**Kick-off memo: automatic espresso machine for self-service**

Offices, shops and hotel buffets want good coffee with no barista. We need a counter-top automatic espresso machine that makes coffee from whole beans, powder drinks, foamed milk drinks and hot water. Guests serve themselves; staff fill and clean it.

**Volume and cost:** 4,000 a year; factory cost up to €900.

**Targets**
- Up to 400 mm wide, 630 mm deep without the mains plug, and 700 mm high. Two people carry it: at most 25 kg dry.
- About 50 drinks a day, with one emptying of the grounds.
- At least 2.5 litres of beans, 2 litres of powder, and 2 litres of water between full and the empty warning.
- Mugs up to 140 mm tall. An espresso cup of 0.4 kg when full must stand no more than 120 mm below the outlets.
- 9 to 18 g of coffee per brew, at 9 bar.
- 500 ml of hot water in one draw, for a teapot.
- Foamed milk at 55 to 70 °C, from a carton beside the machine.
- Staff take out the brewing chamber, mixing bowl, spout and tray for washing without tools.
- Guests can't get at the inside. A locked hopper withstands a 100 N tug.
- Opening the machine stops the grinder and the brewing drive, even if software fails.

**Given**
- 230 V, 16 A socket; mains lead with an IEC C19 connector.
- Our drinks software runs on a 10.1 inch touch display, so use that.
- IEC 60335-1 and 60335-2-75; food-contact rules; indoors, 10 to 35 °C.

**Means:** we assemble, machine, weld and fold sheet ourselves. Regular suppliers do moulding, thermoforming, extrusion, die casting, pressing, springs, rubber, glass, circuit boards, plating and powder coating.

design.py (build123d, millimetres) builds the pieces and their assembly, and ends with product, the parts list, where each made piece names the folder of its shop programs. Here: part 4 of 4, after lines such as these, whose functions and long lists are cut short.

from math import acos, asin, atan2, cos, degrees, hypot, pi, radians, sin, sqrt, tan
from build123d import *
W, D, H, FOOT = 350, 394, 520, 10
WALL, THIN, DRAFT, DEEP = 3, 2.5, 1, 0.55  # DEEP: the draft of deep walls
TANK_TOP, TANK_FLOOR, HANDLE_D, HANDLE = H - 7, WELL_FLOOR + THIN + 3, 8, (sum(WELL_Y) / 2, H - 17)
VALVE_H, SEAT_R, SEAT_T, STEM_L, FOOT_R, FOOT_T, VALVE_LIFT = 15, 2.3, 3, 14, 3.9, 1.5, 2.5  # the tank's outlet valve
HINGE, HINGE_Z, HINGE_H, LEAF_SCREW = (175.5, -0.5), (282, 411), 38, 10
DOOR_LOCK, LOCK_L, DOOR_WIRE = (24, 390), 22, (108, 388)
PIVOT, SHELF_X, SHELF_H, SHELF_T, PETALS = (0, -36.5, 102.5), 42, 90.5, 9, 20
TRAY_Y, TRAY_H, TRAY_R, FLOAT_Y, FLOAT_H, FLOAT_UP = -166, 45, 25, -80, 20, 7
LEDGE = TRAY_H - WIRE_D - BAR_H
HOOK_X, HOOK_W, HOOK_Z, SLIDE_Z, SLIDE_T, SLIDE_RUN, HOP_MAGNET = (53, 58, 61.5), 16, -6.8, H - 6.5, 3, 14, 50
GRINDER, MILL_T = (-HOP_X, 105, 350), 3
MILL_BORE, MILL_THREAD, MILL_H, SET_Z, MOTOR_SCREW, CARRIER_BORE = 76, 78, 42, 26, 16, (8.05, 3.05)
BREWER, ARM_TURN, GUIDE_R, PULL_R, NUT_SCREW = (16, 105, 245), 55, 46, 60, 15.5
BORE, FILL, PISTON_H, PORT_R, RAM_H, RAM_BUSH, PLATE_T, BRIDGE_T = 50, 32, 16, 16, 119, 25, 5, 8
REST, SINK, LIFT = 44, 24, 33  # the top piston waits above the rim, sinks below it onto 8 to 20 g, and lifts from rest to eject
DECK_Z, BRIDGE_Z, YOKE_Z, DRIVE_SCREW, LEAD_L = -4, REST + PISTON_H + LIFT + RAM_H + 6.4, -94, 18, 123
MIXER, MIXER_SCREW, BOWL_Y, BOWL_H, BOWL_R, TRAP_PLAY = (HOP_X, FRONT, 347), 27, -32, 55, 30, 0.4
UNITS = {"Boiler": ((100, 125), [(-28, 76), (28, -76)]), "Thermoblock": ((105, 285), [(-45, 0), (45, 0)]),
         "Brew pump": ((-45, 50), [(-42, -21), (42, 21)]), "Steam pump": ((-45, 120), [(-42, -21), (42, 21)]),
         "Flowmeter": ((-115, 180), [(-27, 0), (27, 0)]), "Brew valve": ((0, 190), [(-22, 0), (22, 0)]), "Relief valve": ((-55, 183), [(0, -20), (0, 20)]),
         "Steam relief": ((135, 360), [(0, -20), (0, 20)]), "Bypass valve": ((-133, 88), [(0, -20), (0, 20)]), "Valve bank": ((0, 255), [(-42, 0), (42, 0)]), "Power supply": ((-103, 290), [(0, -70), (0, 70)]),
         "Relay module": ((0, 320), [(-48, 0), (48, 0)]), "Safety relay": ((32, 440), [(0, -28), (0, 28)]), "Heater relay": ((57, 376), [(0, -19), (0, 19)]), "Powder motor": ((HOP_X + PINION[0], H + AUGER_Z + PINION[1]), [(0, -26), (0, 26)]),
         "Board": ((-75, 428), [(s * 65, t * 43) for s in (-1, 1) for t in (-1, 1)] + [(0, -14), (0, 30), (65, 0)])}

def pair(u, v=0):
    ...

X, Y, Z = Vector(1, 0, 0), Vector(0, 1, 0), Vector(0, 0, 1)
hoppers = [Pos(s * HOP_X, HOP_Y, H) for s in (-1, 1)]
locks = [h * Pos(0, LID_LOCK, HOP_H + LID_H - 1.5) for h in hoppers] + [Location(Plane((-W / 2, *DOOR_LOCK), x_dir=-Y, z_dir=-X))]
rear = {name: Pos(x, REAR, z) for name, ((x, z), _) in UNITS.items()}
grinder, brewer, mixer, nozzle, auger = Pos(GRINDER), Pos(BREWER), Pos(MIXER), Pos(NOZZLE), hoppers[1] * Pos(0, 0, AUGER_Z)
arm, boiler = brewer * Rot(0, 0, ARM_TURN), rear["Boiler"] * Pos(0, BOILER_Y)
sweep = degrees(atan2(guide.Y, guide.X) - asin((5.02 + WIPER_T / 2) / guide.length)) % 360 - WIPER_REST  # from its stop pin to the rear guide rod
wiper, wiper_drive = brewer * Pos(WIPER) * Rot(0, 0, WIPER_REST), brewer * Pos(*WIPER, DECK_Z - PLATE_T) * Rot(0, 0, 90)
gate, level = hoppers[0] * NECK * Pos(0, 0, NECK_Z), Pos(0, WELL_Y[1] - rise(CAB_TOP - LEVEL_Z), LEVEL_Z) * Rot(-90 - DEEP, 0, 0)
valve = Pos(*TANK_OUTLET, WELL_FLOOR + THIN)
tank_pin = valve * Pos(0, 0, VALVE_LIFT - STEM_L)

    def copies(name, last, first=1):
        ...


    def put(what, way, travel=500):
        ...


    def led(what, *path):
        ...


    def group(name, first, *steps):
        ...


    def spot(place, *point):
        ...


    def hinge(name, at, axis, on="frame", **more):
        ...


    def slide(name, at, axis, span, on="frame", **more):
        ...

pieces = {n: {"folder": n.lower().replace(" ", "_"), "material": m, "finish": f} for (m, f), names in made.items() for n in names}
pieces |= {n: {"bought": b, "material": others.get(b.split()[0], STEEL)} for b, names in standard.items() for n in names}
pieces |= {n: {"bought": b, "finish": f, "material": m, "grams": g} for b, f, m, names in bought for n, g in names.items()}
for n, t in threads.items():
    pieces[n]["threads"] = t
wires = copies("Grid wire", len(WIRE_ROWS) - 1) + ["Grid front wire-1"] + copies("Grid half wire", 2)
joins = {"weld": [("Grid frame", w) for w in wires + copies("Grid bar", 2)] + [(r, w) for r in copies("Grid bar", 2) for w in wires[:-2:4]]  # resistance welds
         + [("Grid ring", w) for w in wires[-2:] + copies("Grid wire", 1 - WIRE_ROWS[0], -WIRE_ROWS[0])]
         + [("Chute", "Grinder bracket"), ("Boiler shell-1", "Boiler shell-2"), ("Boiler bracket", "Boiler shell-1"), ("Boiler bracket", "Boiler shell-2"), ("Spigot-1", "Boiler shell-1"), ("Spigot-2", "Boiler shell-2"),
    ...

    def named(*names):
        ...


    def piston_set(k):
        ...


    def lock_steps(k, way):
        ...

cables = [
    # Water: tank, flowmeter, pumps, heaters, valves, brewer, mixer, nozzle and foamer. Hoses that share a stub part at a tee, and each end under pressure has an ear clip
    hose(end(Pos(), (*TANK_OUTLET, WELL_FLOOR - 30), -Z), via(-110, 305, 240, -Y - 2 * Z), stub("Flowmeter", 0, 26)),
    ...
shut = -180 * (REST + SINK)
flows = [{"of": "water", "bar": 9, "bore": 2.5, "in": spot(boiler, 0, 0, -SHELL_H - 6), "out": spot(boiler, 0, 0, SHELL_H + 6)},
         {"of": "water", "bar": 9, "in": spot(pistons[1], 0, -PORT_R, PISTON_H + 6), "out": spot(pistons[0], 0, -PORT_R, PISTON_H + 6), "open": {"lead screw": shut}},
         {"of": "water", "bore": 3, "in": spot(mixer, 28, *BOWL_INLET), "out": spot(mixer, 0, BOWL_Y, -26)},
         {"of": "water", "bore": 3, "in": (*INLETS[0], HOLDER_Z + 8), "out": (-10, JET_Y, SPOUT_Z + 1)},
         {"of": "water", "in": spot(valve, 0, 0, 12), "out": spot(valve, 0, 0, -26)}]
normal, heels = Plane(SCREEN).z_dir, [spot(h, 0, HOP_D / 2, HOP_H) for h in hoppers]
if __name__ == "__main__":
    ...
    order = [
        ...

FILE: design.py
        group("ram", "Ram", put("@piston 1", -Z), put("Filter disc-1", -Z), put("Piston screw-1", -Z), put("Lead nut", Z), put(copies("Nut screw", 2), Z)),
        group("drive", "Brewer bridge", put(["Brewer motor", "Lead screw"], Z), put(copies("Drive screw", 2), -Z)),
        group("brewer", "Brewer deck", put("Stop pin", Z), put(["Wiper motor", "Wiper shaft"], -Z), put(copies("Wiper screw", 2), Z), put("Wiper", Z), put(copies("Guide rod", 2), Z), put(copies("Rod screw", 2), -Z),
              put("@ram", Z), put(copies("Pull rod", 2), Z), put(copies("Ejector spring", 2), -Z), put(copies("Rod nut", 2), -Z), put(copies("Yoke nut", 2), -Z), put("@drive", Z), put(copies("Rod screw", 4, 3), Z)),
        group("chamber", "Brew chamber", put("@piston 2", Z), put("Ejector", -Z), put("Filter disc-2", Z), put("Piston screw-2", Z)),
        group("bowl", "Mixer bowl", put("Steam trap", Z)),
        group("whipper", "Mixer seat", put("Shaft ring", Y), put("Bowl ring", -Y), put(["Mixer motor", "Mixer shaft"], Y), put("Impeller", -Y)),
        group("foamer", "Foamer", put("Foamer ring", -Z, 30), put("Nipple ring-1", Z, 30), put("Steam nozzle", Z)),
        group("spout", "Spout holder", put("@foamer", Z)),
        group("bezel", "Bezel", put(["Display", "LED strip"], -normal)),
        group("screen", "Screen back", put("Light trim-1", -X), put("Light trim-2", X), put("@bezel", normal), put(copies("Bezel screw", 4), -normal), put("Touch panel", normal), put("Light strip", normal)),
        group("nozzle", "Nozzle bracket", put(["Nozzle pipe"], -Z), put("Nozzle tip", -Z), put("Nozzle cap", Z)),
        group("door", "Door", put("Shroud", -Y), put(copies("Shroud screw", 2), -Y), put("Badge", -Y), put("@nozzle", -Y), put(copies("Nozzle screw", 2), Y), put("@screen", normal), put(copies("Mount screw", 4), -normal),
              put("Door magnet", Y), put("Door back", Y), put("Grommet", Y), put(["Hinge-1", "Hinge leaf-1"], Y), put(["Hinge-2", "Hinge leaf-2"], Y), put(copies("Door screw", 6), Y)),
        group("left panel", "Left panel", *lock_steps(3, -X)),
        group("back", "Back panel", put(["Fan", "Blower"], -Y), put(["Mains inlet", "Mains switch"], Y), put(copies("Fan screw", 4), Y), put(copies("Fan nut", 4), -Y)),
        group("valve", "Tank pin", put("Tank spring", Z), put("Tank valve", Z)), group("tank", "Tank", put("@valve", -Z), put("Tank handle", X)),
        group("bean hopper", "Hopper shell-1", put("Hopper magnet-1", Z), put("Bean hopper", Z), put("Safety cap", Z), put("Bean gate", -Z), put("Gate spring", -Z), put("Gate washer", -Z), put("Gate screw", -Z), put("Keeper-1", Z)),
        group("powder hopper", "Hopper shell-2", put("Hopper magnet-2", Z), put("Powder hopper", Z), put("Auger", Y), put("Powder outlet", Y), put("Outlet screw", Y), put("Gear-1", Y), put("Gear clip", -X, 20), put("Keeper-2", Z)),
        *[group(f"lid {k}", f"Hopper lid-{k}", *lock_steps(k, Z), put(f"Lid latch-{k}", -Z), put(f"Latch screw-{k}", -Z)) for k in (1, 2)],
        group("shelf", "Cup shelf", put("Shelf magnet", Y)),
        group("bin", "Bin front", put(["Catch magnet", "Bin magnet"], Y), led("@shelf", 12 * Z, -200 * Y), put("Shelf pin-1", X), put("Shelf pin-2", -X), put("Bin", Y), led(copies("Bin screw", 4), 30 * Y, 200 * Z)),
        group("tray", "Drip tray", put("Tray magnet-1", -Y, 20), put("Float", Z), put("@grid", Z), put("@bin", Z)),
        {"put": ["Cabinet-1"]}, put(copies("Foot", 4), -Z, 30),
        put(["@boiler"], Y), put(["Thermoblock", "Brew pump", "Steam pump", "Flowmeter", "Brew valve", *copies("Relief valve", 2), "Bypass valve", "Valve bank", "Power supply", "Relay module", "Safety relay", "Heater relay", "Board"], Y),
        put(["Powder motor", "Powder shaft"], Y), put(copies("Unit screw", 2 * len(UNITS) - 2) + copies("Board screw", len(UNITS["Board"][1])), Y),
        put("Gear-2", -Y), put("Gear clip-2", X, 20), put("Tray magnet-2", -Y), put("@whipper", -Y), put(copies("Mixer screw", 2), -Y), put("@bowl", -Y),
        put("@grinder", -Y), put(copies("Grinder screw", 4), -Y), put("@brewer", -Y), put(copies("Deck screw", 4), -Y),
        put("Cross beam", -Y), led(copies("Beam screw", 2), -30 * X, 30 * Z, -300 * Y), led(copies("Beam screw", 4, 3), 30 * X, 30 * Z, -300 * Y), put(["Door switch", "Bin switch"], -Y), put("@spout", -Y), put(copies("Holder screw", 2), -Z),
        put("Spout", -Z), led("@chamber", (-42 * Y).rotate(Axis.Z, ARM_TURN), -45 * Z, -400 * Y), led("Chamber screw", 60 * Z, -400 * Y),  # the same way they come out for washing
        put("Tank well", Z), put("Level sensor", Y), put(copies("Hopper switch", 2), Z), put("Hopper lock", Z), put("Top cover", Z), led(copies("Cover screw", 4), -30 * Z, -300 * Y), put(copies("Cover screw", 6, 5), Z),
        put("@left panel", -X), led("Door latch", 20 * X, -300 * Y), led("Latch screw-3", 20 * X, -300 * Y),
        led(copies("Panel screw", 6, 5), 20 * X, -300 * Y), led(copies("Panel screw", 8, 7), 20 * X, 300 * Y),
        *[put(f"@{n} hopper", Z) | {"aside": {"Hopper lock-1": -SLIDE_RUN * Y}} for n in ("bean", "powder")],
        led("@door", 7 * Z, -400 * Y), put(copies("Hinge screw", 4), X), put("Right panel", X),
        led("Panel screw-1", -20 * X, -300 * Y), led("Panel screw-2", -20 * X, -250 * Z, -300 * Y), led(copies("Panel screw", 4, 3), -20 * X, 300 * Y), put("Port cover", X),
        put("@back", Y), put(copies("Back screw", 4), Y), put("@tank", Z), put("Tank flap", Z),
        *[put(f"@lid {k}", Z) | {"turn": {"at": heels[k - 1], "axis": -X, "angle": 25}} for k in (1, 2)], put("@tray", -Y)]
    product = {
        "name": "Automatic bean-to-cup espresso machine", "yearly": 4000, "pieces": pieces,
        "bodies": {
            "frame": ["Cabinet-1"],
            "door": named("Door", "Door magnet", "Grommet", "Door back", copies("Door screw", 6), copies("Hinge leaf", 2), "Screen back", copies("Mount screw", 4), "Bezel", copies("Bezel screw", 4), "Touch panel", "Display", "LED strip", "Light strip", copies("Light trim", 2),
                          "Shroud", copies("Shroud screw", 2), "Badge", "Nozzle bracket", copies("Nozzle screw", 2), "Nozzle cap", "Nozzle pipe", "Nozzle tip"),
            "door key": named("Lock plug-3", "Latch screw-3", "Door latch"),
            **{f"lid {k}": named(f"Hopper lid-{k}", f"Lock-{k}", f"Lock nut-{k}") for k in (1, 2)},
            **{f"lid key {k}": named(f"Lock plug-{k}", f"Latch screw-{k}", f"Lid latch-{k}") for k in (1, 2)},
            "shelf": named("Cup shelf", "Shelf magnet", copies("Shelf pin", 2)),
            "tray": named("Drip tray", "Tray magnet-1", "Bin", "Bin front", "Bin magnet", "Catch magnet", copies("Bin screw", 4), "Grid frame", "Grid ring", copies("Grid bar", 2), wires), "float": named("Float"),
            "flap": named("Tank flap"), "tank": named("Tank", "Tank handle", "Tank valve", "Tank spring"), "tank pin": named("Tank pin"),
            "hopper lock": named("Hopper lock"), "bean hopper": named("Hopper shell-1", "Bean hopper", "Safety cap", "Gate spring", "Gate washer", "Gate screw", "Keeper-1", "Hopper magnet-1"), "gate": named("Bean gate"),
            "burr": named("Grinder shaft", "Burr carrier", "Carrier nut", "Burr-1", copies("Burr screw", 2)),
            "adjuster": named("Adjuster", "Burr-2", copies("Burr screw", 4, 3)), "set screw": named("Set screw"),
            "pinion": named("Powder shaft", "Gear-2", "Gear clip-2"), "auger": named("Auger", "Gear-1", "Gear clip"), "whipper": named("Mixer shaft", "Impeller"),
            "lead screw": named("Lead screw"), "ram": named("Ram", "Lead nut", copies("Nut screw", 2), piston_set(1)),
            "ejector": named("Ejector", copies("Pull rod", 2), copies("Rod nut", 2), copies("Yoke nut", 2), piston_set(2)), "wiper": named("Wiper shaft", "Wiper")},
        "joins": [[*named(a, b), how] for how, pairs in joins.items() for a, b in pairs],
        "joints": [
            hinge("door key", (0, *DOOR_LOCK), X, range=[0, 90], holds_by=["Lock-3", "Lock plug-3"]),
            hinge("door", (*HINGE, 0), Z, range=[0, 180], after={"door key": 90}, holds_by="hand"),
            slide("hopper lock", (0, 0, SLIDE_Z), -Y, [0, SLIDE_RUN], after={"door key": 90, "door": 90}),
            slide("bean hopper", hoppers[0].position, Z, [0, 130], loose=True, after={"door key": 90, "door": 90, "hopper lock": SLIDE_RUN}),  # the powder hopper lifts out the same way
            *[slide(f"lid {k}", heels[k - 1], Z, {"slide": [0, 60], "turn": [0, 25]}, on, about=-X, loose=True, after={f"lid {k}.turn": 25}) | {"type": "turn-slide"}
              for k, on in ((1, "bean hopper"), (2, "frame"))],  # tilts on its back edge until the tongue is free, then lifts off
            *[hinge(f"lid key {k}", locks[k - 1].position, Z, f"lid {k}", range=[-90, 0], holds_by=[f"Lock-{k}", f"Lock plug-{k}"]) for k in (1, 2)],
            slide("flap", (0, HANDLE[0], H), Z, [0, 200], loose=True), slide("tank", valve.position, Z, [0, 170], loose=True, after={"flap": 200}),
            slide("tank pin", valve.position, Z, [-VALVE_LIFT, 0], "tank"),
            hinge("shelf", PIVOT, X, "tray", range=[0, 90], holds_by="hand"),  # folded up, its magnets hold it
            slide("tray", (0, 0, FOOT), -Y, [0, 360], comes_out=True), slide("float", (0, FLOAT_Y, 0), Z, [-FLOAT_UP, LEDGE - THIN - FLOAT_H - FLOAT_UP], "tray", holds_by="load"),
            hinge("gate", gate.position, Z, "bean hopper", range=[0, 90], holds_by=["Gate spring-1", "Bean gate-1"]), hinge("burr", GRINDER, Z),
            hinge("set screw", Vector(GRINDER) + SET_Z * Z, -Y, range=[0, 2880], comes_out=True) | {"type": "screw", "pitch": 0.7},
            hinge("adjuster", GRINDER, Z, range=[-36, 3600], after={"set screw": 360}, holds_by=["Set screw-1", "Adjuster-1"], comes_out=True) | {"type": "screw", "pitch": 1},  # grinds up to 180; unscrews for new burrs
            hinge("pinion", rear["Powder motor"].position, Y), hinge("auger", auger.position, Y), hinge("whipper", MIXER, Y),
            hinge("lead screw", BREWER, -Z, range=[shut, 180 * LIFT]), slide("ram", BREWER, Z, [-REST - SINK, LIFT]), slide("ejector", BREWER, Z, [0, FILL]),
            hinge("wiper", wiper.position, Z, range=[0, sweep], holds_by=["Wiper motor-1", "Wiper shaft-1"])],  # the friction of its gears holds it; its encoder tells that it has reached its stop
        "couples": [{"follows": "auger", "drive": "pinion", "ratio": -1, "between": ["Gear-1", "Gear-2"]}, {"follows": "ram", "drive": "lead screw", "ratio": 2 / 360, "between": ["Lead nut-1", "Lead screw-1"]}],
        "followers": [{"joint": "ejector", "between": ["Pull rod-1", "Ram-1"], "toward": -1}, {"joint": "tank pin", "between": ["Tank pin-1", "Tank well-1"], "toward": -1}],
        "springs": [{"copy": f"Ejector spring-{k + 1}", "from": ["ejector", spot(arm, x, y, YOKE_Z + 5)], "to": ["frame", spot(arm, x, y, DECK_Z - PLATE_T)]} for k, (x, y) in enumerate(pair(PULL_R))]
        + [{"copy": "Tank spring-1", "from": ["tank pin", spot(tank_pin, 0, 0, FOOT_T)], "to": ["tank", spot(valve, 0, 0, -SEAT_T)]}],
        "stops": [{"joint": "shelf", "at": 90, "between": ["Cup shelf-1", "Bin front-1"]}, *[{"joint": "gate", "at": at, "between": ["Bean gate-1", "Bean hopper-1"]} for at in (0, 90)],
                  {"joint": "wiper", "at": 0, "between": ["Wiper-1", "Stop pin-1"]}, {"joint": "tank pin", "at": -VALVE_LIFT, "between": ["Tank pin-1", "Tank valve-1"]}],
        "cables": cables, "order": order,
        "show": [{"light": True, "move": {"shelf": 90, "burr": 720, "pinion": 360, "whipper": 720}, "seconds": 1.2}, {"move": {"door key": 90}, "seconds": 0.3}, {"move": {"door": 165}, "seconds": 1},
                 {"move": {"lead screw": shut}, "seconds": 1}, {"move": {"lead screw": 180 * LIFT}, "seconds": 1.2}, {"move": {"wiper": sweep}, "seconds": 0.5},
                 {"move": {"wiper": 0}, "seconds": 0.3}, {"move": {"lead screw": 0, "door": 0}, "seconds": 1}, {"move": {"door key": 0, "shelf": 0}, "seconds": 0.4}],
        "carries": [{"on": ["Cup shelf-1"], "newtons": 5}],
        "spec": {"size": [356, 568, 633], "grams": 21900, "volts": 230, "watts": 2900, "hot": {"Heating element-1": 110, "Boiler cut-out-1": 110, "Thermoblock-1": 140},  # the two heaters take turns
                 "flows": flows,
                 "work": [{"drive": "lead screw", "by": "motor", "out": "ram", "travel": REST + SINK + LIFT, "newtons": 300, "rated": 1500}],
                 "loads": [{"in": n, "bar": 12} for n in ("Brew chamber-1", "Boiler shell-1", "Boiler shell-2")] + [{"on": "Piston-1", "newtons": 2360, "way": Z}]}}  # up to the safety valve
